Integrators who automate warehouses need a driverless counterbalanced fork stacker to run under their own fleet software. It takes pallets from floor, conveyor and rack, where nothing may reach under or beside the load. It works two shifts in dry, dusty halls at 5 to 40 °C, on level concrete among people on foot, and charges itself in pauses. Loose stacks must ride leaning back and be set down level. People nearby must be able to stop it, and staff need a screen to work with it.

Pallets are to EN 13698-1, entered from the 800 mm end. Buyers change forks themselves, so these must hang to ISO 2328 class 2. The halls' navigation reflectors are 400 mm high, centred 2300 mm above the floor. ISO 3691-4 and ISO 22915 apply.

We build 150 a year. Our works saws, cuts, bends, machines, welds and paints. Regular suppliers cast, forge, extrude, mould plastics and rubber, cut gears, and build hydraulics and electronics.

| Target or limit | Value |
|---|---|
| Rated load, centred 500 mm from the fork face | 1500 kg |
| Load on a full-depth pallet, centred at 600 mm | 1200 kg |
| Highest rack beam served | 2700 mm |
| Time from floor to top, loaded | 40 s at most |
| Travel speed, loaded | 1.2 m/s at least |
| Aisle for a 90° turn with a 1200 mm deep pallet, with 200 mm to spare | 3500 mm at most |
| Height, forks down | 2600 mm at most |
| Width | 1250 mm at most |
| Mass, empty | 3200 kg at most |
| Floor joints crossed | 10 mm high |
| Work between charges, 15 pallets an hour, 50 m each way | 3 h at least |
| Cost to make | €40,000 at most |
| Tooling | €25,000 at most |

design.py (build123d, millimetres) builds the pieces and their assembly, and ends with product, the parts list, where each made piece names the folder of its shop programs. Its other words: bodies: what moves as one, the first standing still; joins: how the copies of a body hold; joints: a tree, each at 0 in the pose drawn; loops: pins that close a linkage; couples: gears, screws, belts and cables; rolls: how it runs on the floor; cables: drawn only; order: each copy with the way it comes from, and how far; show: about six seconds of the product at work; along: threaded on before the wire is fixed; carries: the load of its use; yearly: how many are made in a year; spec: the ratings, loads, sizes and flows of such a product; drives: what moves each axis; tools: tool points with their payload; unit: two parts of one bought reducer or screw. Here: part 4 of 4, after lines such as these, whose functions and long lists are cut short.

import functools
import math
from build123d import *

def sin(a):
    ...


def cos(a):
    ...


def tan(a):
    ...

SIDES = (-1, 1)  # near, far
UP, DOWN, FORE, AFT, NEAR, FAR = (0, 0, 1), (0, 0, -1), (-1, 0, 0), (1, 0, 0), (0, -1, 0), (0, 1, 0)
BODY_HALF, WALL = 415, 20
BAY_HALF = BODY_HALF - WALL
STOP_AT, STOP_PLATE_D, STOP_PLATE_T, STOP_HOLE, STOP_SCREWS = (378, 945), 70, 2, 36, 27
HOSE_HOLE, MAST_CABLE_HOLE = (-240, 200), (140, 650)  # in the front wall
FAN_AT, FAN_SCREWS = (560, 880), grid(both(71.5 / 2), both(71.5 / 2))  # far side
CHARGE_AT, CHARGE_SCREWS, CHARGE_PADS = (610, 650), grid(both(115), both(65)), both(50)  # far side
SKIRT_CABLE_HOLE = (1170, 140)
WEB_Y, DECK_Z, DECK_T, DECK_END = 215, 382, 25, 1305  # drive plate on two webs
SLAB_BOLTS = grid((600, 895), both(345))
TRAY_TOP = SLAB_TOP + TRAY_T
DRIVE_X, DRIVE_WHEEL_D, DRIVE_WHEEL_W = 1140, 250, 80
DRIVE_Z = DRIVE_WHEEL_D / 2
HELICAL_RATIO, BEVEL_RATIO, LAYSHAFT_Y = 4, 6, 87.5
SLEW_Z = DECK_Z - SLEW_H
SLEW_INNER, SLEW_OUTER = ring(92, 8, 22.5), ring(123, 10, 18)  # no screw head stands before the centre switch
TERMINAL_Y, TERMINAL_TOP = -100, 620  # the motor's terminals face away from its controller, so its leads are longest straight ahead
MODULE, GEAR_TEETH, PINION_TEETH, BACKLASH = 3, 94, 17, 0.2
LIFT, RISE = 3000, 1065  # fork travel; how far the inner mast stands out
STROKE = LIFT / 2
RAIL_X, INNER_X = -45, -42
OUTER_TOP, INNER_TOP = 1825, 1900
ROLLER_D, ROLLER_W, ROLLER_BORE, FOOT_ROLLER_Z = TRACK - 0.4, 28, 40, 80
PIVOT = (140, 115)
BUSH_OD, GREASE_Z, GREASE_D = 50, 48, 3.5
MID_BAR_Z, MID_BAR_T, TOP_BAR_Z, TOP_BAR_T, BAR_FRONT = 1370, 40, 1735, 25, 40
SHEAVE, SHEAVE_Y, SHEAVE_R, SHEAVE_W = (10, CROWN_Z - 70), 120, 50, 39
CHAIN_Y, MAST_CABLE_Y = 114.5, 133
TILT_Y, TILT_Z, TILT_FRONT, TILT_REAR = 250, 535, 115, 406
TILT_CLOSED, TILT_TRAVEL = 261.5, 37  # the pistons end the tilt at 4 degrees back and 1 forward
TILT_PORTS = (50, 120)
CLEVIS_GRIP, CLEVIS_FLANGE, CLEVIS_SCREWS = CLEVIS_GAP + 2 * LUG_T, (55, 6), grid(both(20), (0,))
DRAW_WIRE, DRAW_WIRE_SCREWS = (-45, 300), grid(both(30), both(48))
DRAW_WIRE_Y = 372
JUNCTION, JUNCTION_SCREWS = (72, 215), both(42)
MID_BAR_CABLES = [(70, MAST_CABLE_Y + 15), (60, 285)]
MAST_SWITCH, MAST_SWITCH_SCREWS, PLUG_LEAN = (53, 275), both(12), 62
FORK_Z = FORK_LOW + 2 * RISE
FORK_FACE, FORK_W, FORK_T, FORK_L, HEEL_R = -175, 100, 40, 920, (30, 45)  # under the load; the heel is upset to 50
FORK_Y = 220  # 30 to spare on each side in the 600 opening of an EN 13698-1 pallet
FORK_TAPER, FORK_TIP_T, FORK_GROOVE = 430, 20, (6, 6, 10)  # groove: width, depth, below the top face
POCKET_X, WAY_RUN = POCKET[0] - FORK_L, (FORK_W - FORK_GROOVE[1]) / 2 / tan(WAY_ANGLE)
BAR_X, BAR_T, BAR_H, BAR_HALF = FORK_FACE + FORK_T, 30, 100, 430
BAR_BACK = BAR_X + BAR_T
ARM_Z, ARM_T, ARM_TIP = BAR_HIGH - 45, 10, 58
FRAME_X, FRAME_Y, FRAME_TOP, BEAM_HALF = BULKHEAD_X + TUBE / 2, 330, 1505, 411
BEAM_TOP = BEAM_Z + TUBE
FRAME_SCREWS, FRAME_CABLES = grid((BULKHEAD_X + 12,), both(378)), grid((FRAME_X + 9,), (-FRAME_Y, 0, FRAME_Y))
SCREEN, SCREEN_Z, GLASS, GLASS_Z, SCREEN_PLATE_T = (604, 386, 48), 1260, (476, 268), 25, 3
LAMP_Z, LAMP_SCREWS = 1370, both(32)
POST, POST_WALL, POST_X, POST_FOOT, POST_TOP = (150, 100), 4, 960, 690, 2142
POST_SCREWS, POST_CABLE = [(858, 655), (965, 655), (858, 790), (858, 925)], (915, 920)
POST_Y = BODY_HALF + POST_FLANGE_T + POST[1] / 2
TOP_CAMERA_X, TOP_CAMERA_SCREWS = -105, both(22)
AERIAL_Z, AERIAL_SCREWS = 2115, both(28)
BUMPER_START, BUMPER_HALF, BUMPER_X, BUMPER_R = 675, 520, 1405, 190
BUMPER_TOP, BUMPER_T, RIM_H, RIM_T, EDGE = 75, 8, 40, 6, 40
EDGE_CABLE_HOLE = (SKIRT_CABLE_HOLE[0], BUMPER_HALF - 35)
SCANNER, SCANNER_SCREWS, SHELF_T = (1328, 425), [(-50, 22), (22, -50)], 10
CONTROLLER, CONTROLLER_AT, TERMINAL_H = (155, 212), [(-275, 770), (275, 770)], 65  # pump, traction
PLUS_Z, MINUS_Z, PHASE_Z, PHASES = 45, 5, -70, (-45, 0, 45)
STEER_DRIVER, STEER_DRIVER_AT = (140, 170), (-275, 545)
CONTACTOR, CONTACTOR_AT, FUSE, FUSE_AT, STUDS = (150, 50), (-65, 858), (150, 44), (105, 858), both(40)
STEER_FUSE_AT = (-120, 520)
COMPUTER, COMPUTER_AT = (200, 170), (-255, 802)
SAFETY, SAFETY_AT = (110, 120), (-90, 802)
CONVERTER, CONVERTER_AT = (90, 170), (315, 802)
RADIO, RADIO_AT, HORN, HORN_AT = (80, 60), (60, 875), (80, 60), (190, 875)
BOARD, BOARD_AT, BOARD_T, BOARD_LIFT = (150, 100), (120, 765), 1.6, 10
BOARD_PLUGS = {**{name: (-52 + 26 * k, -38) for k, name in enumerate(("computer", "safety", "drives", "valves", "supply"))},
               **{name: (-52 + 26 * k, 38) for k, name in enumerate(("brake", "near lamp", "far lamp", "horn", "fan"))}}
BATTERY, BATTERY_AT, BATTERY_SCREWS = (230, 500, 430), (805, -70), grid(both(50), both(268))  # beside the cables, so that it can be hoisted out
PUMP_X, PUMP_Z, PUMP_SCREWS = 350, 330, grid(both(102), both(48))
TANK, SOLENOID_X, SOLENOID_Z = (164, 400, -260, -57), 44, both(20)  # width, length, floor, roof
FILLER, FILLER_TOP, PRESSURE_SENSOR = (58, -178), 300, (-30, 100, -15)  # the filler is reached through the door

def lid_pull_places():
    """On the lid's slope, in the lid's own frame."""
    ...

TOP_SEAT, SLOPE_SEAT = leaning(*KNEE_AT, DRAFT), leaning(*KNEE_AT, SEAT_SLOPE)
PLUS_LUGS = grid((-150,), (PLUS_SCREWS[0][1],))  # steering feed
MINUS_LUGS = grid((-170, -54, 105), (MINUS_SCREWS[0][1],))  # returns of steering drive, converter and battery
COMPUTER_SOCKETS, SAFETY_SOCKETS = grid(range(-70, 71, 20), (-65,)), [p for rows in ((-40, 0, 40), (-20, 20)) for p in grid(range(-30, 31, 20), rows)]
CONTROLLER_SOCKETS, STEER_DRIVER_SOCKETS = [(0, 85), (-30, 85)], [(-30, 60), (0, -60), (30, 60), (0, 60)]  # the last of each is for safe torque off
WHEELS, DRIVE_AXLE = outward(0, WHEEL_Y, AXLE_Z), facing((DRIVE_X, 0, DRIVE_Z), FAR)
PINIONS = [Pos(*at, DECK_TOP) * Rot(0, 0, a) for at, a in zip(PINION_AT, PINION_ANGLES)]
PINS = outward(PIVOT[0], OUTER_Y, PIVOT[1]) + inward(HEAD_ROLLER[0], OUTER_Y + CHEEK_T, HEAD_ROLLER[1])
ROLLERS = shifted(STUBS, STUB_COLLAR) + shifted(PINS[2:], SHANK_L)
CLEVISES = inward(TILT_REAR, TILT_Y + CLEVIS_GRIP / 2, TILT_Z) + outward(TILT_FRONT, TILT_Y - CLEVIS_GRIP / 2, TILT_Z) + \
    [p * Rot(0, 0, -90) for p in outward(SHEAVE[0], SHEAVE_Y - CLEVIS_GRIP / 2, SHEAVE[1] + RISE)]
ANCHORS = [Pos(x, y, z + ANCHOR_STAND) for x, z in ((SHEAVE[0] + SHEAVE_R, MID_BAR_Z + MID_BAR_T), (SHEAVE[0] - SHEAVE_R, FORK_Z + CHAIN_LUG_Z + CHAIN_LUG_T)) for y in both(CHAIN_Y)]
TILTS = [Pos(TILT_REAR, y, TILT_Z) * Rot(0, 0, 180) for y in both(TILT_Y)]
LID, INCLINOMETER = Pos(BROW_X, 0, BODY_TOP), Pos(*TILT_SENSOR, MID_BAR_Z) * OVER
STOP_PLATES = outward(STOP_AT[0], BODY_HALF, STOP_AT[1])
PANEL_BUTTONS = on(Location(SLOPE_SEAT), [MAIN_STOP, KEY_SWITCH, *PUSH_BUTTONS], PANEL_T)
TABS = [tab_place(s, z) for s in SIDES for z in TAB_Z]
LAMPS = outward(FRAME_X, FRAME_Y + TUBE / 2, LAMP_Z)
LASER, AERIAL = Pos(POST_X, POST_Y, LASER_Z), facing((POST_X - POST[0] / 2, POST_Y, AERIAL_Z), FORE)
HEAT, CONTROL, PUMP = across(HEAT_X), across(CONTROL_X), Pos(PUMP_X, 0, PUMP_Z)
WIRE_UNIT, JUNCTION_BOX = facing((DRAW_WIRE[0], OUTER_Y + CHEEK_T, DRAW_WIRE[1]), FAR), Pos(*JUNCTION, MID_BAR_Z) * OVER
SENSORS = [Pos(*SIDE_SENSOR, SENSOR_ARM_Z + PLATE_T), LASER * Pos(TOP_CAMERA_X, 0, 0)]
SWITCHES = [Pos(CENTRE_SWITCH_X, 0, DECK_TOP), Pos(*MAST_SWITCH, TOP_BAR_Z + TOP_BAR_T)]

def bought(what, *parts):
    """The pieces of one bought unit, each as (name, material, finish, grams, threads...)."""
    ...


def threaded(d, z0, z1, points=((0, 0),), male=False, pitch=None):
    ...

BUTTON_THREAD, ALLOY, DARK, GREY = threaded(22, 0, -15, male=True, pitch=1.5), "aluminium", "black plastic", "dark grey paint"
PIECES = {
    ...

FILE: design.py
    **bought("fan 80 x 25, 24 V 3 W", ("Fan", "PBT", DARK, 90)),
    **bought("charging connector 24 V 100 A, two contact pads", ("Charging plate", "PA6", DARK, 560), ("Charging pad", "copper", "copper", 410))}
PIECES["Cover screw"]["finish"] = "zinc steel"
PIECES["Floor"]["threads"] = threaded(20, WALL, 0, SLAB_BOLTS)


# ---------------------------------------------------------------- bodies, joins and joints
def named(text):
    """Copies from a list such as "Floor, Leg 2, Stub 3-6"; a bare name is the first copy."""
    names = []
    for item in text.split(", "):
        name, _, numbers = item.rpartition(" ") if item[-1].isdigit() else (item, "", "1")
        first, _, last = numbers.partition("-")
        names += [f"{name}-{k}" for k in range(int(first), int(last or first) + 1)]
    return names


def joined(kind, table):
    return [[a, b, kind] for first, others in table.items() for a in named(first) for b in named(others)]


def xyz(place, x=0, y=0, z=0):
    return [round(v, 3) for v in (place * Pos(x, y, z)).position]


def joint(kind, name, parent, at, axis, span=None, moves=None):
    return {"name": name, "type": kind, "on": parent, "moves": moves or name, "at": list(at), "axis": list(axis), **({"range": span} if span else {})}


ROLLER_BODIES = ["inner mast"] * 2 + ["carriage"] * 4 + ["outer mast"] * 2
HANDS = ((1, "near"), (2, "far"))
BODIES = {
    "frame": named("Floor"),
    **{f"{side} wheel": named(f"Wheel hub {k}, Load tyre {k}, Wheel bearing outer {2 * k - 1}-{2 * k}, Bearing cap {k}, Cap screw {6 * k - 5}-{6 * k}") for k, side in HANDS},
    "drive unit": named("Gear case, Output bearing 1-2, Layshaft bearing 1-2, Steering gear, Slewing inner, Traction housing, Traction stator, Drive end bearing, Brake end bearing, "
                        "Brake, Motor encoder, Steering dog, Motor screw 1-8, Case screw 1-2, Case dowel"),
    "drive wheel": named("Output shaft, Drive rim, Drive tyre, Wheel screw 1-5"),
    "layshaft": named("Layshaft"),
    "rotor": named("Traction rotor, Input pinion"),
    "steering pinion": named("Steering shaft, Pinion, Pinion washer, Pinion screw"),
    "encoder pinion": named("Encoder shaft, Pinion 2, Pinion washer 2, Pinion screw 2"),
    "outer mast": named("Outer rail 1-2, Cheek 1-2, Ear 1-2, Foot beam, Low bar, Mid bar, Top bar, Shelf, Sensor arm, Tilt lug 5-8, Pivot pin 1-2, Pivot shim 1-2, Grease nipple 1-2, "
                        "Mast pin 1-2, Pin screw 1-12, Pin shim 1-2, Head glide 1-2, "
                        "Roller hub 7-8, Tilt sensor, Mast unit screw 9-10, Anchor lock nut 1-2, Clevis pin 3-4, Clevis screw 5-8, Lift barrel, Cylinder screw 1-2, Chain anchor 1-2, Anchor nut 1-4, Height encoder, "
                        "Cable sleeve 4-5, Junction box, Mast unit screw 1-6, Mast switch, Switch screw 3-4, Side sensor, Sensor screw 1-2"),
    **{f"{side} tilt {part}": named(f"Tilt {part} {k}") for k, side in HANDS for part in ("barrel", "rod")},
    "inner mast": named("Near inner rail, Far inner rail, Running flange 1-2, Keeper strip 1-2, Stroke flag, Mast tie, Mast head, Crown, Sheave lug 1-4, Sheave hub 1-2, Clevis pin 5-6, "
                        "Clevis screw 9-12, Stub 1-2, Roller hub 1-2, Glide shim 1-2, Glide 1-2, Glide screw 1-2, Lift rod, Rod bolt, Cylinder guide, Guide screw 1-2"),
    "carriage": named("Upper bar, Lower bar, Carriage plate 1-2, Chain lug 1-2, Wire arm, Stub 3-6, Roller hub 3-6, Glide shim 3-6, Glide 3-6, Glide screw 3-6, Chain anchor 3-4, Anchor nut 5-8, Fork 1-2, "
                      "Fork latch 1-2, Top stop 1-2, Anchor lock nut 3-4, Fork nose 1-2, Nose screw 1-4, Backrest foot 1-2, Backrest hoop, Backrest rail, Backrest bar 1-5, "
                      "Backrest bolt 1-4, Pallet camera, Mast unit screw 7-8"),
    **{f"roller {k}": named(f"Roller {k}") for k in range(1, 9)},
    **{f"{side} sheave": named(f"Sheave {k}") for k, side in HANDS}}
JOINS = joined("weld", {
    "Floor": "Front wall, Bulkhead", "Near side": "Floor, Front wall, Bulkhead, Sill, Fender, Tilt beam, Skirt, Cover tab 1-2, Bumper lug 1, Bumper lug 3",
    "Far side": "Floor, Front wall, Bulkhead, Sill 2, Fender 2, Tilt beam, Skirt, Cover tab 3-4, Bumper lug 2, Bumper lug 4", "Leg 1-2": "Front wall", "Fender 1": "Leg, Sill", "Fender 2": "Leg 2, Sill 2",
    "Tilt beam": "Tilt lug 1-4", "Web 1-2": "Bulkhead, Drive plate, Skirt", "Drive plate": "Bulkhead", "Skirt": "Bumper lug 5-6",
    "Outer rail 1": "Cheek, Ear, Mid bar, Sensor arm", "Outer rail 2": "Cheek 2, Ear 2, Mid bar", "Cheek 1-2": "Foot beam, Low bar", "Ear 1-2": "Top bar", "Foot beam": "Shelf", "Low bar": "Tilt lug 5-8",
    "Near inner rail": "Running flange, Keeper strip, Stub, Mast tie, Mast head, Crown", "Far inner rail": "Running flange 2, Keeper strip 2, Stub 2, Mast tie, Mast head, Crown",
    "Running flange 1-2": "Mast tie, Mast head", "Crown": "Mast head, Sheave lug 1-4", "Stroke flag": "Running flange 2",
    "Carriage plate 1": "Upper bar, Lower bar, Chain lug, Top stop, Stub 3, Stub 5", "Carriage plate 2": "Upper bar, Lower bar, Chain lug 2, Top stop 2, Stub 4, Stub 6", "Wire arm": "Upper bar",
    "Backrest hoop": "Backrest foot 1-2, Backrest rail, Backrest bar 1-5", "Backrest rail": "Backrest bar 1-5",
    "Frame post 1-2": "Frame beam, Frame top, Screen plate", "Laser post": "Post flange, Post cap", "Bumper plate": "Bumper rim"})
# Bushes, bearings and stops are pressed in; grommets, sleeves and tube plugs hold by their beads and ribs
JOINS += joined("press", {"Leg 1": "Pivot bush", "Leg 2": "Pivot bush 2", "Wheel hub 1": "Wheel bearing outer 1-2", "Wheel hub 2": "Wheel bearing outer 3-4",
                          "Gear case": "Case dowel", "Mast pin 1": "Head glide", "Mast pin 2": "Head glide 2",
                          "Drive plate": "Steering stop 1-2", "Frame beam": "Tube plug 1-2, Cable sleeve 1-3", "Mid bar": "Cable sleeve 4-5",
                          "Laser plate": "Small grommet", "Bumper plate": "Small grommet 2", "Skirt": "Grommet 1-2", "Laser post": "Grommet 3", "Front wall": "Large grommet 1-2"})
# The treads are cast onto the primed hubs by the tyre maker, not slid on and glued; the safety edge is bonded by its foot
JOINS += joined("snap", {"Door pull": "Door", "Lid pull 1-2": "Lid"}) + joined("glue", {"Safety edge": "Bumper rim", "Edge strip": "Bulkhead", "Wheel hub 1": "Load tyre", "Wheel hub 2": "Load tyre 2"})

TILT_RANGE, LIFT_RANGE = [-1, 4], [-RISE, STROKE - RISE]
TILT_STROKE = [TILT_CLOSED - TILT_REAR + TILT_FRONT, TILT_CLOSED + TILT_TRAVEL - TILT_REAR + TILT_FRONT]
JOINTS = [
    *[joint("hinge", f"{side} wheel", "frame", xyz(WHEELS[k - 1]), FAR) for k, side in HANDS],
    joint("hinge", "steering", "frame", (DRIVE_X, 0, SLEW_Z), UP, [-90, 90], "drive unit"),
    joint("hinge", "traction", "drive unit", (DRIVE_X, 0, DRIVE_Z), FAR, moves="drive wheel"),
    joint("hinge", "layshaft", "drive unit", (DRIVE_X, LAYSHAFT_Y, 250), UP),
    joint("hinge", "rotor", "drive unit", (DRIVE_X, 0, DECK_Z), UP),
    *[joint("hinge", name, "frame", xyz(place), UP) for name, place in zip(("steering pinion", "encoder pinion"), PINIONS)],
    joint("hinge", "tilt", "frame", (PIVOT[0], 0, PIVOT[1]), FAR, TILT_RANGE, "outer mast"),
    *[joint("hinge", f"{side} tilt barrel", "frame", xyz(TILTS[k - 1]), FAR) for k, side in HANDS],
    *[joint("slide", f"{side} tilt rod", f"{side} tilt barrel", xyz(TILTS[k - 1], 180), FORE, TILT_STROKE) for k, side in HANDS],
    joint("slide", "lift", "outer mast", (RAIL_X, 0, OUTER_TOP), UP, LIFT_RANGE, "inner mast"),
    joint("slide", "carriage", "inner mast", (INNER_X, 0, FORK_Z), UP, LIFT_RANGE),
    *[joint("hinge", f"roller {k + 1}", body, xyz(ROLLERS[k], z=ROLLER_W / 2), FAR) for k, body in enumerate(ROLLER_BODIES)],
    *[joint("hinge", f"{side} sheave", "inner mast", xyz(CLEVISES[3 + k], z=CLEVIS_GRIP / 2), FAR) for k, side in HANDS]]


# ---------------------------------------------------------------- chains, hoses and cables
# Cable lugs, plugs, hose fittings and the ties that hold the runs to walls and rails are not drawn
def run(d, *way, finish="black rubber", r=None):
    """A cable along straight stretches with round bends; a body's name holds for the points after it."""
    body, marks = "frame", []
    for item in way:
        if isinstance(item, str):
            body = item
        else:
            marks.append((body, Vector(*item)))
    heads = [(b[1] - a[1]).normalized() for a, b in zip(marks, marks[1:])]
    through = [(*marks[0], heads[0])]
    for (body, corner), before, after in zip(marks[1:], heads, heads[1:]):
        reach = (r or 3.2 * d) * tan(before.get_angle(after) / 2)
        through += [(body, corner - before * reach, before), (body, corner + after * reach, after)][:1 + (reach > 0.01)]
    through.append((*marks[-1], heads[-1]))
    through = [b for a, b in zip([None] + through, through) if not a or (a[1] - b[1]).length > 0.01]
    return {"d": d, "finish": finish, "through": [[body, [round(v, 2) for v in at], [round(v, 4) for v in head]] for body, at, head in through]}


def lead(point, x):
    """From a terminal or socket straight back to x."""
    return [point, (x, *point[1:])]


def on_heat(at, offset, high=TERMINAL_H):
    return xyz(HEAT, at[0] + offset[0], at[1] + offset[1], high)


def on_control(at, offset, high):
    return xyz(CONTROL, at[0] + offset[0], at[1] + offset[1], high)


def computer(k, x):
    return lead(on_control(COMPUTER_AT, COMPUTER_SOCKETS[k], 65), x)


def safety(k, x):
    return lead(on_control(SAFETY_AT, SAFETY_SOCKETS[k], 90), x)


def board(name, x, shift=0):
    return lead(on_control(BOARD_AT, (BOARD_PLUGS[name][0] + shift, BOARD_PLUGS[name][1]), BOARD_LIFT + BOARD_T), x)


def over_wall(start, lane, level, x, *to):
    """From the front bay along a lane beside the battery, over the bulkhead to x, and across the truck to the y given."""
    y, z = LANE_Y + LANE_PITCH * lane, LANE_Z[level]
    return [*start, (start[-1][0], y, z), (x, y, z), *[(x, end, z) for end in to]]


def button(k, y=0, behind=75):
    """Down behind the control panel's slope, and into a button's terminals."""
    return [xyz(PANEL_BUTTONS[k], -55, y, -behind)] * (k > 0) + [xyz(PANEL_BUTTONS[k], 0, y, -behind), xyz(PANEL_BUTTONS[k], 0, y, -55)]


def on_lug(at, x):
    return lead(on_heat(at, (0, 0), TERMINAL_H + 20), x)


def to_encoder(x, z, angle):
    """A free loop from the far side over the motor's axis, and into the side of its encoder."""
    return [(x, LOOP_Y, z), "drive unit", *[(DRIVE_X + r * cos(angle), r * sin(angle), high) for r, high in ((50, 755), (50, 716), (29, 716))]]


def over_sheave(y):
    return ["inner mast", *[(SHEAVE[0] + s * SHEAVE_R, y, SHEAVE[1] + RISE + SHEAVE_R) for s in (1, -1)], "carriage"]


def down_post(start, k, top):
    """From the control plate through the far side and up inside the laser post."""
    x, y, z = POST_CABLE[0] + 6 * cos(120 * k), 330 + 10 * k, POST_CABLE[1] + 6 * sin(120 * k)
    return [*start, (start[-1][0], y, z), (x, y, z), (x, POST_Y - 10 + 10 * k, z), (x, POST_Y - 10 + 10 * k, top)]


PUMP_DRIVE, TRACTION_DRIVE = CONTROLLER_AT
RED, ORANGE, PLUG_X, POWER_Z, LOOP_Y, ARCH_Z = "red rubber", "#e07818 rubber", BATTERY_AT[0] + 90, 940, 230, 750
LANE_Y, LANE_PITCH, LANE_Z = 228, 11, (912, 926, 941)
MAST_BOX_Z, SKIRT_HOLE_X, SKIRT_HOLE_Z, BEAM_HOLE_X = MID_BAR_Z - 45, *SKIRT_CABLE_HOLE, FRAME_CABLES[0][0]
CHAINS = [run(14, "outer mast", xyz(ANCHORS[k], z=28), *over_sheave(s * CHAIN_Y), xyz(ANCHORS[k + 2], z=28), finish="blackened steel", r=SHEAVE_R) for k, s in enumerate(SIDES)]  # leaf chains BL534, drawn round
HOSES = [
    run(16, xyz(PUMP, -25, -65), (PUMP_X - 25, HOSE_HOLE[0], PUMP_Z), (PUMP_X - 25, *HOSE_HOLE), (175, *HOSE_HOLE), "outer mast", (115, 0, HOSE_HOLE[1]), (RAIL_X + 70, 0, HOSE_HOLE[1])),
    *[run(12, (x, s * 65, PUMP_Z + 25), (x, s * 160, PUMP_Z + 25), (x, s * 160, TILT_Z + 90), f"{side} tilt barrel", (x, s * TILT_Y, TILT_Z + 90), (x, s * TILT_Y, TILT_Z + 40))
      for (k, side), s in zip(HANDS, SIDES) for x in [TILT_REAR - port for port in TILT_PORTS]]]
POWER = [
    run(12, (PLUG_X, 145, POWER_Z), (1085, 145, POWER_Z), *lead(on_heat(FUSE_AT, (STUDS[1], 0)), 1085)[::-1], finish=RED),
    run(12, *lead(on_heat(FUSE_AT, (STUDS[0], 0)), 1085), *lead(on_heat(CONTACTOR_AT, (STUDS[1], 0)), 1085)[::-1], finish=RED),
    run(12, (PLUG_X, MINUS_LUGS[2][0], POWER_Z), (1100, MINUS_LUGS[2][0], POWER_Z), *on_lug(MINUS_LUGS[2], 1100)[::-1]),
    # The traction leads arch freely over the motor; either lock brings the ends of each arch 60 to 100 closer together
    *[run(10, *lead(on_heat(TRACTION_DRIVE, (y, PHASE_Z)), x), (x, TRACTION_DRIVE[0] + y, ARCH_Z + 20), "drive unit", (x, TERMINAL_Y, ARCH_Z), (x, TERMINAL_Y, TERMINAL_TOP), finish=ORANGE)
      for y in PHASES for x in [DRIVE_X - y / 3]],
    *[run(10, *over_wall([(PUMP_X + 55, 25 - 25 * k, PUMP_Z + 298), (648 - 12 * k, 25 - 25 * k, PUMP_Z + 298)], k, 0, 1000 + 13 * k, PUMP_DRIVE[0] + y), (1105 - 5 * k, PUMP_DRIVE[0] + y, LANE_Z[0]),
          *lead(on_heat(PUMP_DRIVE, (y, PHASE_Z)), 1105 - 5 * k)[::-1], finish=ORANGE) for k, y in enumerate(PHASES)],
    run(6, *on_lug(PLUS_LUGS[0], 1080), *lead(on_heat(STEER_FUSE_AT, (STUDS[0], 0)), 1080)[::-1], finish=RED),
    run(6, *lead(on_heat(STEER_FUSE_AT, (STUDS[1], 0)), 1095), *lead(on_heat(STEER_DRIVER_AT, (-34, 60), 55), 1095)[::-1], finish=RED),
    run(6, *on_lug(MINUS_LUGS[0], 1120), *lead(on_heat(STEER_DRIVER_AT, (-26, 60), 55), 1120)[::-1]),
    run(9, *lead(on_heat(STEER_DRIVER_AT, (0, -60), 55), 1160), xyz(PINIONS[0], 110, 0, 195), xyz(PINIONS[0], 45, 0, 195), finish=ORANGE),
    *[run(10, (CHARGE_AT[0] + x, BODY_HALF, CHARGE_AT[1]), (CHARGE_AT[0] + x, y, CHARGE_AT[1]), (CHARGE_AT[0] + x, y, 920), (BATTERY_AT[0] - 100, y, 920), finish=finish)
      for x, y, finish in zip(CHARGE_PADS, (100, 140), (RED, "black rubber"))],
    run(5, *lead(on_heat(FUSE_AT, (-10, 0), 45), 1120), (1120, -66, 880), *button(1, 4), finish=RED),
    run(5, *over_wall(lead(on_control(CONVERTER_AT, (-18, -65), 50), 600), 5, 1, 1128, -74), *button(1, -4), finish=RED),
    run(5, *over_wall(lead(on_control(CONVERTER_AT, (-10, -65), 50), 610), 4, 1, 1076, MINUS_LUGS[1][0]), *on_lug(MINUS_LUGS[1], 1076)[::-1]),
    run(7, *lead(on_control(CONVERTER_AT, (14, -65), 50), 350), *board("supply", 350)[::-1])]
SIGNALS = [
    run(7, *board("computer", 385), *computer(4, 385)[::-1]),
    run(6, *board("safety", 400), *safety(8, 400)[::-1]),
    *[run(4, *board("valves", x, s * shift), (x, s * y, 680 - z / 2), (x, s * y, PUMP_Z + z), (x, s * 125, PUMP_Z + z))
      for x in [PUMP_X + SOLENOID_X] for s in SIDES for z, y, shift in zip(SOLENOID_Z, (148, 139), (6, 2))],
    run(4, *board("horn", 345), *lead(on_control(HORN_AT, (0, 0), 50), 345)[::-1]),
    run(4, *board("fan", 470), (470, BAY_HALF - 12, FAN_AT[1]), (FAN_AT[0] - 40, BAY_HALF - 12, FAN_AT[1])),
    run(5, *lead(on_control(RADIO_AT, (-12, 0), 40), 410), (410, -150, 900), (410, -160, 780), *computer(3, 410)[::-1]),
    *[run(5, *safety(k, 420), (420, s * 310, STOP_AT[1]), (STOP_AT[0], s * 310, STOP_AT[1]), xyz(place, z=STOP_PLATE_T - 55)) for k, s, place in zip((2, 11), SIDES, STOP_PLATES)],
    run(6, *over_wall(board("drives", 545, 4), 4, 0, 1060), *lead(on_heat(TRACTION_DRIVE, (-4, 85), 62), 1060)[::-1]),
    run(6, *over_wall(board("drives", 580, -4), 2, 1, 1058, -250), *lead(on_heat(PUMP_DRIVE, (4, 85), 62), 1058)[::-1]),
    run(6, *lead(on_heat(PUMP_DRIVE, (-4, 85), 62), 1145), *lead(on_heat(STEER_DRIVER_AT, (26, 60), 55), 1145)[::-1]),
    run(4, xyz(SWITCHES[0], 0, -20, 13), xyz(SWITCHES[0], 0, -120, 13), (1050, -180, 470), *lead(on_heat(STEER_DRIVER_AT, (34, 60), 55), 1050)[::-1]),
    run(5, *over_wall(board("brake", 530), 6, 1, 1190), (1190, LANE_Y + 6 * LANE_PITCH, 775), (1190, LOOP_Y, 775), "drive unit", (DRIVE_X + 48, -48, 735), (DRIVE_X + 48, -48, 700)),
    run(6, *lead(on_heat(TRACTION_DRIVE, (4, 85), 62), 1168), (1168, TRACTION_DRIVE[0] + 4, 790), *to_encoder(1168, 790, -60)),
    run(6, *over_wall(safety(15, 525), 5, 2, 1178), (1178, LANE_Y + 5 * LANE_PITCH, 782), *to_encoder(1178, 782, -30)),
    run(5, *over_wall(safety(12, 535), 3, 0, 1070), *lead(on_heat(TRACTION_DRIVE, CONTROLLER_SOCKETS[-1], 62), 1070)[::-1]),
    *[run(5, *over_wall(safety(k, x), lane, 1, turn, at[0] + socket[0]), *lead(on_heat(at, socket, high), turn)[::-1])
      for k, x, lane, turn, at, socket, high in ((13, 555, 7, 1114, PUMP_DRIVE, CONTROLLER_SOCKETS[-1], 62), (14, 563, 8, 1136, STEER_DRIVER_AT, STEER_DRIVER_SOCKETS[-1], 55))],
    run(6, *lead((BATTERY_AT[0] - 100, BATTERY_AT[1] + 85, TRAY_TOP + BATTERY[2] + 13), 620), *computer(6, 620)[::-1]),
    run(4, xyz(PUMP, *PRESSURE_SENSOR), xyz(PUMP * Pos(*PRESSURE_SENSOR), 0, 18), xyz(PUMP * Pos(*PRESSURE_SENSOR), 0, 18, 360), (365, -150, 690), *computer(7, 365)[::-1]),
    run(6, *over_wall(safety(9, 450), 5, 0, 1060, 385), (1200, 385, 600), xyz(PINIONS[1], z=160), xyz(PINIONS[1], z=84)),
    run(5, *over_wall(safety(5, 570), 3, 1, 1066, CONTACTOR_AT[0]), *lead(on_heat(CONTACTOR_AT, (0, 0), 55), 1066)[::-1]),
    run(5, *over_wall(safety(10, 510), 1, 2, 1148, 0), *button(0, behind=85)),
    run(5, *over_wall(safety(7, 500), 2, 2, 1158, -25), *button(2)),
    run(5, *over_wall(safety(6, 490), 3, 2, 1168, 70), *button(3)),
    *[run(6, *over_wall(safety(k, x), lane, 2, turn, s * 372), (SKIRT_HOLE_X, s * 372, SKIRT_HOLE_Z - 5), (SKIRT_HOLE_X, s * 445, SKIRT_HOLE_Z - 5), xyz(Pos(SCANNER[0] - 40, s * SCANNER[1], 115)))
      for k, x, lane, turn, s in ((1, 480, 4, 1178, -1), (3, 470, 6, 1170, 1))],
    run(5, *over_wall(safety(4, 460), 7, 2, 1150, 350), (SKIRT_HOLE_X, 381, 860), (SKIRT_HOLE_X, 381, SKIRT_HOLE_Z + 6), (*EDGE_CABLE_HOLE, SKIRT_HOLE_Z + 6),
        (*EDGE_CABLE_HOLE, BUMPER_TOP - BUMPER_T - RIM_H / 2), (SKIRT_HOLE_X, BUMPER_HALF, BUMPER_TOP - BUMPER_T - RIM_H / 2)),
    run(8, *over_wall(computer(2, 592), 0, 1, BEAM_HOLE_X, 0), (BEAM_HOLE_X, 0, SCREEN_Z - SCREEN[1] / 2)),
    *[run(5, *way, (BEAM_HOLE_X, s * FRAME_Y, BEAM_TOP + 50), (FRAME_X, s * FRAME_Y, LAMP_Z), xyz(lamp)) for s, lamp, way in zip(SIDES, LAMPS, (
        [*over_wall(board("near lamp", 520), 1, 1, 992, -150), (BEAM_HOLE_X, -FRAME_Y, LANE_Z[1])], over_wall(board("far lamp", 510), 6, 0, BEAM_HOLE_X, FRAME_Y)))],
    run(7, *down_post(computer(1, 430), 0, POST_TOP - 200), (POST_X + 4, POST_Y, POST_TOP - 60), xyz(LASER, 4)),
    run(4, *down_post(computer(0, 538), 1, POST_TOP - 180), (POST_X - 6, POST_Y, POST_TOP - 50), xyz(LASER, -6, 0, -21), xyz(LASER, TOP_CAMERA_X + 34, 0, -21), xyz(SENSORS[1], 34, 0, 20), xyz(SENSORS[1], 20, 0, 20)),
    run(5, *down_post(lead(on_control(RADIO_AT, (12, 0), 40), 551), 2, AERIAL_Z - 100), (POST_CABLE[0], POST_Y, AERIAL_Z), xyz(AERIAL)),
    *[run(d, *start, *[(x, MAST_CABLE_HOLE[0] + y, MAST_CABLE_HOLE[1]) for x in (start[-1][0], 110)], "outer mast", *[(JUNCTION[0], JUNCTION[1] + 2 * y, z) for z in (900, MAST_BOX_Z)])
      for d, start, y in ((10, computer(5, 440), -4), (7, safety(16, 455), 6))]]
MAST_CABLES = [
    # The first is the height encoder's own measuring wire, which winds into its case
    run(1.5, "outer mast", (DRAW_WIRE[0], DRAW_WIRE_Y, DRAW_WIRE[1] + 52), "carriage", (DRAW_WIRE[0], DRAW_WIRE_Y, FORK_Z + ARM_Z), finish="steel"),
    run(5, "outer mast", xyz(WIRE_UNIT, -29, 0, 78), (20, 413, DRAW_WIRE[1]), (20, 342, 370), (20, 342, 640), (20, 318, 720), (20, 318, MAST_BOX_Z - 50), (84, 290, MAST_BOX_Z + 20), (84, JUNCTION[1] + 32, MAST_BOX_Z + 20)),
    run(5, "outer mast", *[xyz(SWITCHES[1], r * cos(PLUG_LEAN), 35, 15 + r * sin(PLUG_LEAN)) for r in (55, 78)], xyz(SWITCHES[1], 72, 35, 84), (100, 300, TOP_BAR_Z),
        (*MID_BAR_CABLES[1], TOP_BAR_Z - 60), (*MID_BAR_CABLES[1], MAST_BOX_Z + 12), (MID_BAR_CABLES[1][0], JUNCTION[1] + 32, MAST_BOX_Z + 12)),
    run(5, "outer mast", xyz(SENSORS[0], 24, 0, 25), xyz(SENSORS[0], 70, 0, 25), (45, -300, 920), (45, -300, MID_BAR_Z - 60), (110, -150, MID_BAR_Z - 25), (125, JUNCTION[1] - 15, MID_BAR_Z - 25), (JUNCTION[0] + 22, JUNCTION[1] - 15, MID_BAR_Z - 25)),
    run(5, "outer mast", *lead(xyz(INCLINOMETER, 34, 0, 13), 124), *lead((JUNCTION[0] + 22, JUNCTION[1] + 10, MID_BAR_Z - 13), 124)[::-1]),
    *[run(4, "carriage", (BAR_BACK + 8, s * 45, FORK_Z + 222), (BAR_BACK + 8, s * 80, FORK_Z + 222), (BAR_BACK + 8, s * 80, FORK_Z + 85), (BAR_X + 15, s * 80, FORK_Z + 45), (BAR_X + 15, y + 7, FORK_Z + 45),
          (FORK_FACE - 25, y + 7, FORK_Z - FORK_GROOVE[2]), (FORK_FACE - 65, y + 7, FORK_Z - FORK_GROOVE[2]), (FORK_FACE - 125, y - 3, FORK_Z - FORK_GROOVE[2]),
          (FORK_FACE + POCKET_X + WAY_RUN, y - 3, FORK_Z - FORK_GROOVE[2]), (FORK_FACE + POCKET_X, s * FORK_Y, FORK_Z - FORK_GROOVE[2]))
      for s in SIDES for y in [s * FORK_Y + FORK_W / 2]]]
CARRIAGE_CABLE = run(6, "outer mast", (MID_BAR_CABLES[0][0], JUNCTION[1] - 32, MAST_BOX_Z + 15), (*MID_BAR_CABLES[0], MAST_BOX_Z + 15), (*MID_BAR_CABLES[0], MID_BAR_Z + 70), (SHEAVE[0] + SHEAVE_R, MAST_CABLE_Y, MID_BAR_Z + 160),
                     (SHEAVE[0] + SHEAVE_R, MAST_CABLE_Y, MID_BAR_Z + 200))
CARRIAGE_CABLE["through"] += [[body, [at[0], MAST_CABLE_Y, at[2]], head] for body, at, head in CHAINS[1]["through"][1:-1]] + run(
    6, "carriage", *[(x, y, FORK_Z + z) for x, y, z in ((SHEAVE[0] - SHEAVE_R, MAST_CABLE_Y, 120), (SHEAVE[0] - SHEAVE_R, MAST_CABLE_Y, 85), (-97, MAST_CABLE_Y, 85), (-97, MAST_CABLE_Y, 245), (-97, 45, 245))])["through"]


# ---------------------------------------------------------------- order of assembly
def put(text, way=None, travel=100):
    names = [text] if text[0] == "@" else named(text)
    return [{"put": names, **({"from": [round(v, 4) for v in way], "travel": travel} if way else {})}]


def paths(text, *moves):
    return [{"put": [text] if text[0] == "@" else named(text), "path": [[round(v, 3) for v in move] for move in moves]}]


def each(text, way, travel=100):
    return [step for name in named(text) for step in put(" ".join(name.rsplit("-", 1)), way, travel)]


def sides(near, far, travel=100, way=1):
    """The near pieces from the near side and the far ones from the far side; with way = -1, from the middle."""
    return put(near, (0, -way, 0), travel) + put(far, (0, way, 0), travel)


def group(name, *steps):
    return [{"group": name, "steps": sum(steps, [])}]


def normal(place, sign=1):
    return tuple(Plane(place).z_dir * sign)


def load_wheel(k, side):
    out = (0, 2 * k - 3, 0)
    bearings = [put(f"Wheel bearing inner {n}, Wheel bearing outer {n}", out) for n in (2 * k - 1, 2 * k)]
    return sum([put(f"Axle {k}", (0, 3 - 2 * k, 0), 130), put(f"Axle spacer {k}", out),
                group(f"{side} wheel", put(f"Wheel hub {k}"), put(f"Load tyre {k}", out), bearings[0], put(f"Bearing spacer {k}", out), bearings[1],
                      put(f"Bearing cap {k}", out), put(f"Cap screw {6 * k - 5}-{6 * k}", out)),
                put(f"@{side} wheel", out, 120), put(f"Axle washer {k}", out), put(f"Axle bolt {k}", out)], [])


def pinion_unit(k, name, parts):
    return group(name, put(parts), put(f"Pinion {k}", DOWN), put(f"Pinion washer {k}", DOWN), put(f"Pinion screw {k}", DOWN)) + put(f"@{name}", UP, 700)


def rollers(*numbers):
    return [step for k in numbers for text in (f"Roller hub {k}, Roller {k}", f"Glide shim {k}", f"Glide {k}", f"Glide screw {k}") for step in put(text, NEAR if k % 2 else FAR)]


def head_roller(k):
    inside, outside = (FAR, NEAR) if k % 2 else (NEAR, FAR)
    return group(f"head roller {k}", put(f"Roller hub {6 + k}, Roller {6 + k}"), put(f"Head glide {k}", inside)) + put(f"@head roller {k}", UP, 1200) + \
        group(f"mast pin {k}", put(f"Mast pin {k}"), put(f"Pin shim {k}", inside)) + put(f"@mast pin {k}", outside)


def lug_bolts(bar, numbers):
    return group(bar.lower(), put(bar), put(f"Lug bolt {numbers}", FORE), put(f"Lug nut {numbers}", AFT))


def anchor(k):
    return group(f"anchor {k}", put(f"Chain anchor {k}"), put(f"Anchor nut {2 * k - 1}", DOWN)) + put(f"@anchor {k}", UP) + \
        put(f"Anchor nut {2 * k}", DOWN, 70) + put(f"Anchor lock nut {k}", DOWN, 70)


def clevis(k):
    way = normal(CLEVISES[k - 1], -1)
    return put(f"Clevis pin {k}", way, 90) + put(f"Clevis screw {2 * k - 1}-{2 * k}", way, 40)


def fork(k, side):
    return group(f"{side} fork", put(f"Fork {k}"), put(f"Fork nose {k}", FORE), put(f"Nose screw {2 * k - 1}-{2 * k}", FORE)) + \
        put(f"@{side} fork", (0, 2 * k - 3, 0), 290) + put(f"Fork latch {k}", UP, 50)


def side_stop(k, side):
    out = (0, 2 * k - 3, 0)
    return group(f"{side} stop", put(f"Stop plate {k}"), put(f"Side stop body {k}, Side stop head {k}", out), put(f"Button nut {4 + k}", (0, 3 - 2 * k, 0))) + \
        put(f"@{side} stop", out) + put(f"Stop plate screw {2 * k - 1}-{2 * k}", out)


TOP_OUT, TOP_IN, SLOPE_OUT, SLOPE_IN = (normal(Location(seat), sign) for seat in (TOP_SEAT, SLOPE_SEAT) for sign in (1, -1))
ORDER = sum([
    put("Floor"), put("Front wall", FORE), put("Bulkhead", AFT), put("Near side", NEAR), put("Tilt beam", FAR, 800), put("Far side", FAR), put("Tilt lug 1-4", UP, 550),
    put("Leg 1-2", FORE), sides("Sill", "Sill 2"), put("Fender 1-2", UP, 800), put("Web 1-2", AFT), put("Drive plate", AFT, 400), put("Skirt", AFT, 400), put("Cover tab 1-4", AFT, 400),
    put("Bumper lug 1-6", DOWN), sides("Pivot bush", "Pivot bush 2", 60, -1), put("Steering stop 1-2", UP, 650),
    sides("Grommet", "Grommet 2", 20), put("Large grommet 1-2", FORE, 40), put("Edge strip", UP), load_wheel(1, "near"), load_wheel(2, "far"),

    group("drive", put("Gear case, Input pinion, Layshaft, Output shaft, Output bearing 1-2, Layshaft bearing 1-2"), put("Drive rim, Drive tyre", NEAR), put("Wheel screw 1-5", NEAR),
          put("Case dowel", UP), put("Steering gear", UP), put("Slewing inner, Slewing outer", UP), put("Case screw 1-2", UP)),
    put("@drive", DOWN, 400), put(f"Slewing screw 1-{len(SLEW_OUTER)}", UP, 650),
    put("Traction housing, Traction stator, Traction rotor, Drive end bearing, Brake end bearing, Brake, Motor encoder", UP, 750), paths("Steering dog", (-25, 0, 0), (0, 0, 650)), put("Motor screw 1-8", UP, 750),
    pinion_unit(1, "steering motor", "Steering motor, Steering shaft"), pinion_unit(2, "steering encoder", "Steering encoder, Encoder shaft"), put("Flange screw 1-8", UP, 650),
    put("Centre switch", UP, 650), put("Switch screw 1-2", UP, 650),
    put("Rear weight 1-2", UP, 1000), sides("Rear weight bolt 1, Rear weight bolt 3", "Rear weight bolt 2, Rear weight bolt 4", 200), put("Tip pad 1-2", DOWN), put("Pad screw 1-2", DOWN),

    put("Tilt barrel 1, Tilt rod 1", FORE, 250), clevis(1), put("Tilt barrel 2, Tilt rod 2", FORE, 250), clevis(2),
    group("power unit", put("Valve block"), put("Pump motor", UP), put("Pump motor screw 1-2", DOWN, 120), put("Gear pump", DOWN), put("Gear pump screw 1-2", DOWN, 88), put("Oil tank", DOWN, 580), sides("Tank screw", "Tank screw 2")),
    paths("@power unit", (8, 0, 0), (0, 0, 1000)), paths("Pump screw 1-4", (30, 0, 0), (0, 0, 750)),
    each("Counterweight 1-4, Battery tray", UP, 1000), put("Weight rod 1-4", UP, 1000), put("Weight nut 1-4", UP, 600),
    group("controls", put("Control plate"), put("Computer, Safety controller, Converter, Radio, Horn, Standoff 1-6", AFT), put("Unit screw 25-44", AFT), put("Interface board", AFT), put("Board screw 1-6", AFT)),
    put("@controls", UP, 350), put("Plate screw 7-12", AFT, 40),
    lug_bolts("Plus bar", "1"), lug_bolts("Minus bar", "2-4"),
    group("power", put("Heat plate"), put("Motor controller 1-2, Steering controller, Contactor, Main fuse, Steering fuse", AFT), put("Unit screw 1-24", AFT),
          put("@plus bar", AFT), put("@minus bar", AFT), put("Terminal screw 1-5", AFT)),
    put("@power", UP, 600), paths("Plate screw 1-6", (120, 0, 0), (0, 0, 600)),
    put("Battery", UP, 550), put("Battery screw 1-4", UP, 550), put("Fan", UP, 200), put("Fan guard 2", UP, 200), put("Fan screw 1-4", NEAR, 50),
    put("Fan guard", FAR), put("Fan guard screw 1-4", FAR), put("Charging plate, Charging pad 1-2", FAR), put("Charging screw 1-4", FAR),
    side_stop(1, "near"), side_stop(2, "far"),

    group("outer mast", put("Foot beam"), put("Shelf", FORE), put("Cheek", NEAR), put("Low bar", FAR), put("Cheek 2", FAR), put("Tilt lug 5-8", AFT), put("Outer rail 1-2", FORE, 150), put("Ear 1-2", FORE, 150),
          put("Mid bar, Top bar", AFT, 150), put("Sensor arm", NEAR)),
    put("@outer mast", FORE, 350), put("Pivot shim 1-2", UP, 150), sides("Pivot pin", "Pivot pin 2", 90, -1), sides("Pin screw 1-3", "Pin screw 4-6", 60, -1),
    sides("Grease nipple", "Grease nipple 2", 30, -1), clevis(3), clevis(4),
    group("inner mast", put("Mast head"), put("Crown", UP), put("Sheave lug 1-4", FORE), put("Near inner rail, Far inner rail", FORE), put("Mast tie", AFT), put("Running flange 1-2", AFT), put("Stroke flag", AFT),
          sides("Keeper strip", "Keeper strip 2"), sides("Stub", "Stub 2"), rollers(1, 2), put("Sheave hub 1, Sheave 1", FORE, 150), put("Sheave hub 2, Sheave 2", FORE, 150), clevis(5), clevis(6)),
    put("@inner mast", UP, 800),
    head_roller(1), head_roller(2), sides("Pin screw 7-9", "Pin screw 10-12"),
    group("lift cylinder", put("Lift barrel, Lift rod"), put("Cylinder guide", UP, 1650)),
    put("@lift cylinder", FORE, 200), put("Cylinder screw 1-2", UP, 60), put("Rod bolt", UP), put("Guide screw 1-2", AFT, 60),
    group("carriage", put("Upper bar"), put("Carriage plate 1-2", AFT), put("Lower bar", FORE), put("Chain lug 1-2, Top stop 1-2, Wire arm", AFT, 150),
          sides("Stub 3, Stub 5", "Stub 4, Stub 6"), rollers(3, 4, 5, 6),
          anchor(3), anchor(4), put("Pallet camera", AFT), put("Mast unit screw 7-8", AFT)),
    paths("@carriage", (0, 0, -1750), (-400, 0, 0)),
    anchor(1), anchor(2), put("Cable sleeve 4-5", UP, 60),
    put("Height encoder", FAR), put("Mast unit screw 1-4", FAR), put("Junction box", AFT), put("Mast unit screw 5-6", DOWN, 60), put("Mast switch", AFT), put("Switch screw 3-4", UP, 60),
    put("Tilt sensor", AFT), put("Mast unit screw 9-10", DOWN, 60), put("Side sensor", NEAR), put("Sensor screw 1-2", UP, 60), fork(1, "near"), fork(2, "far"),
    group("backrest", put("Backrest hoop"), put("Backrest foot 1-2", DOWN), put("Backrest rail", AFT), put("Backrest bar 1-5", AFT)),
    put("@backrest", FORE), sides("Backrest bolt 1, Backrest bolt 3", "Backrest bolt 2, Backrest bolt 4"),

    group("screen frame", put("Frame beam"), put("Frame post 1-2", UP), put("Frame top", UP), put("Screen plate", FORE), sides("Tube plug", "Tube plug 2"),
          put("Cable sleeve 1-3", DOWN, 60), put("Screen case, Screen glass", AFT),
          put("Screen screw 1-4", FORE), sides("Lamp", "Lamp 2"), sides("Lamp screw 1-2", "Lamp screw 3-4")),
    put("@screen frame", UP), put("Frame spacer 1-2", UP, 80), put("Frame screw 1-2", UP, 80),
    group("bumper", put("Bumper plate"), put("Bumper rim", DOWN), put("Small grommet 2", UP), put("Safety edge", AFT, 800)), paths("@bumper", (0, 0, 45), (800, 0, 0)), put("Bumper screw 1-6", UP, 60),
    put("Scanner shelf 1-2", AFT, 400), put("Shelf screw 1-4", UP, 60), *[put(f"Scanner {k}, Scanner cap {k}", AFT) for k in (1, 2)], put("Scanner screw 1-4", UP, 60),
    put("Wheel guard", AFT, 150), put("Guard screw 1-4", AFT),
    group("laser", put("Laser plate"), put("Small grommet", UP), put("Navigation laser, Top camera", UP), put("Laser screw 1-4", DOWN), put("Sensor screw 3-4", UP), put("Roof rod 1-4", UP), put("Roof screw 1-4", DOWN)),
    group("post", put("Laser post"), put("Post flange", NEAR), put("Post cap", UP), put("Grommet 3", NEAR, 40), put("Aerial", FORE), put("Sensor screw 5-6", FORE), put("Laser spacer 1-4", UP), put("@laser", UP), put("Spacer screw 1-4", UP, 200),
          put("Laser roof", UP), put("Roof screw 5-8", UP)),
    put("@post", FAR), put("Post screw 1-4", FAR),
    group("cover", put("Rear cover"), put("Control panel", SLOPE_OUT), put("Hatch", TOP_OUT), put("Hatch screw 1-4", TOP_OUT), put("Panel screw 1-2", SLOPE_OUT),
          put("Panel washer 1-4", TOP_IN, 40), put("Panel washer 5-6", SLOPE_IN, 40), put("Panel nut 1-4", TOP_IN, 40), put("Panel nut 5-6", SLOPE_IN, 40),
          put("Main stop body, Main stop head", SLOPE_OUT), put("Key switch, Push button 1-2", SLOPE_OUT), put("Button nut 1-4", SLOPE_IN, 60)),
    put("@cover", AFT, 450), *[put(f"{name} {k + 1}-{k + 2}", normal(TABS[k], -1)) for k in (0, 2) for name in ("Cover spacer", "Cover washer", "Cover screw")],
    group("lid", put("Lid"), put("Lid pull 1-2", normal(lid_pull_places()[0]))), put("@lid", UP), put("Lid screw 1-6", UP), group("door", put("Door"), put("Door pull", NEAR)), put("@door", NEAR), put("Door screw 1-6", NEAR)], [])

product = {
    "name": "Driverless counterbalanced fork stacker, 1500 kg",
    "yearly": 150,
    "pieces": PIECES,
    "bodies": BODIES,
    "joins": JOINS,
    "joints": JOINTS,
    "loops": [{"between": [f"{side} tilt rod", "outer mast"], "at": [TILT_FRONT, s * TILT_Y, TILT_Z], "axis": list(FAR)} for (k, side), s in zip(HANDS, SIDES)],
    "couples": [
        {"follows": "carriage", "drive": "lift", "ratio": 1, "cable": True},  # by two leaf chains
        *[{"follows": name, "drive": "steering", "ratio": -GEAR_TEETH / PINION_TEETH, "between": named(f"Pinion {k}, Steering gear")} for k, name in ((1, "steering pinion"), (2, "encoder pinion"))],
        {"follows": "layshaft", "drive": "traction", "ratio": BEVEL_RATIO, "between": named("Layshaft, Output shaft"), "unit": True},
        {"follows": "rotor", "drive": "layshaft", "ratio": -HELICAL_RATIO, "between": named("Input pinion, Layshaft"), "unit": True}],
    "drives": [
        {"joint": "steering", "by": named("Steering motor, Steering shaft"), "rated": 380, "peak": 900, "speed": 50},
        {"joint": "traction", "by": named("Traction stator, Traction rotor"), "rated": 300, "peak": 700, "speed": 688, "brake": True},
        {"joint": "tilt", "by": named("Tilt barrel, Tilt rod"), "rated": 16000, "peak": 16800, "speed": 1.5, "brake": True},  # both cylinders together; load-holding valves are the brake
        {"joint": "lift", "by": named("Lift barrel, Lift rod"), "rated": 42000, "peak": 45000, "speed": 50, "brake": True}],  # a check valve is the brake, and the forks sink by their weight
    "tools": [{"on": "Fork-1", "at": [FORK_FACE - 500, 0, FORK_Z], "payload_kg": 1500}],
    "rolls": {"along": list(AFT), "wheels": [["near wheel", "Load tyre-1"], ["far wheel", "Load tyre-2"], ["traction", "Drive tyre-1"]], "driven_by": "traction"},
    # Rails: battery 24 V through the 300 A main fuse and the line contactor to the bus bars; converter 24 V, 12 A through the 16 A control fuse and the key switch;
    # safe rail 24 V, 5 A from the converter through the safety controller's relay, for brake and valves.
    # Traction motor: far controller, 350 A peak, three 35 mm2 leads; one encoder channel goes to that controller and one to the safety controller, its brake to the board.
    # Pump motor: near controller, three 35 mm2 leads. Steering motor and centre switch: servo drive, fed from the bars through the 60 A fuse.
    # The three drives share one CAN line from the board, which also feeds computer and safety controller.
    # Board outputs: lift and both tilt coils, the lowering coil with a controlled current, brake with a fast clamp, two lamps, horn and fan.
    # Computer: screen, laser, top camera, radio with its aerial, the battery's CAN lead (charge state, temperature, charge switch), the pressure sensor and the thick mast cable.
    #.
    # Safety controller: three stop buttons, reset and start buttons, safety edge, two scanners, and the encoders of traction, steering and height.
    # It holds the truck to 0.3 m/s forks first or with raised forks, to 1.38 m/s laden, and picks the scanners' fields by speed and steering angle.
    # A stop has two channels: a lead to each drive's safe torque off, and the contactor, whose mirror contact is read back in the coil's lead.
    # Oil: tank, pump, check and relief valve; then the lift valve and one hose to the lift cylinder, or the tilt valve and two hoses to each tilt cylinder; back by the tilt valve
    # or the lowering valve, whose compensator makes the speed the same at any load. Under 12 bar the forks have landed, and lowering stops before the chains go slack.
    "cables": CHAINS + HOSES + POWER + SIGNALS + MAST_CABLES + [CARRIAGE_CABLE],
    "order": ORDER,
    "show": [{"move": {"lift": 60, "tilt": 3}, "seconds": 0.8}, {"move": {"traction": 420}, "seconds": 1.2}, {"move": {"lift": 20 - RISE, "steering": 75}, "seconds": 1.8},
             {"move": {"tilt": 0, "steering": 0}, "seconds": 0.7}, {"move": {"traction": 0}, "seconds": 1}, {"move": {"lift": STROKE - RISE}, "seconds": 1.8}],
    "carries": [{"on": named("Fork 1-2"), "newtons": 14700}],
    "spec": {"size": [BUMPER_X + EDGE + FORK_L - FORK_FACE, 2 * (BUMPER_HALF + EDGE), None], "grams": 2700000, "volts": 24, "watts": 4000,  # the mass is an estimate; the watts are the traction motor's alone
             "flows": [{"of": "grease", "bar": 20, "in": xyz(PINS[0]), "out": xyz(PINS[0], 0, ROLLER_BORE / 2 - 2, GREASE_Z), "bore": 3}],
             "work": [{"drive": "lift", "by": "fluid", "out": "carriage", "travel": STROKE, "newtons": 14700, "rated": 45000}]}}
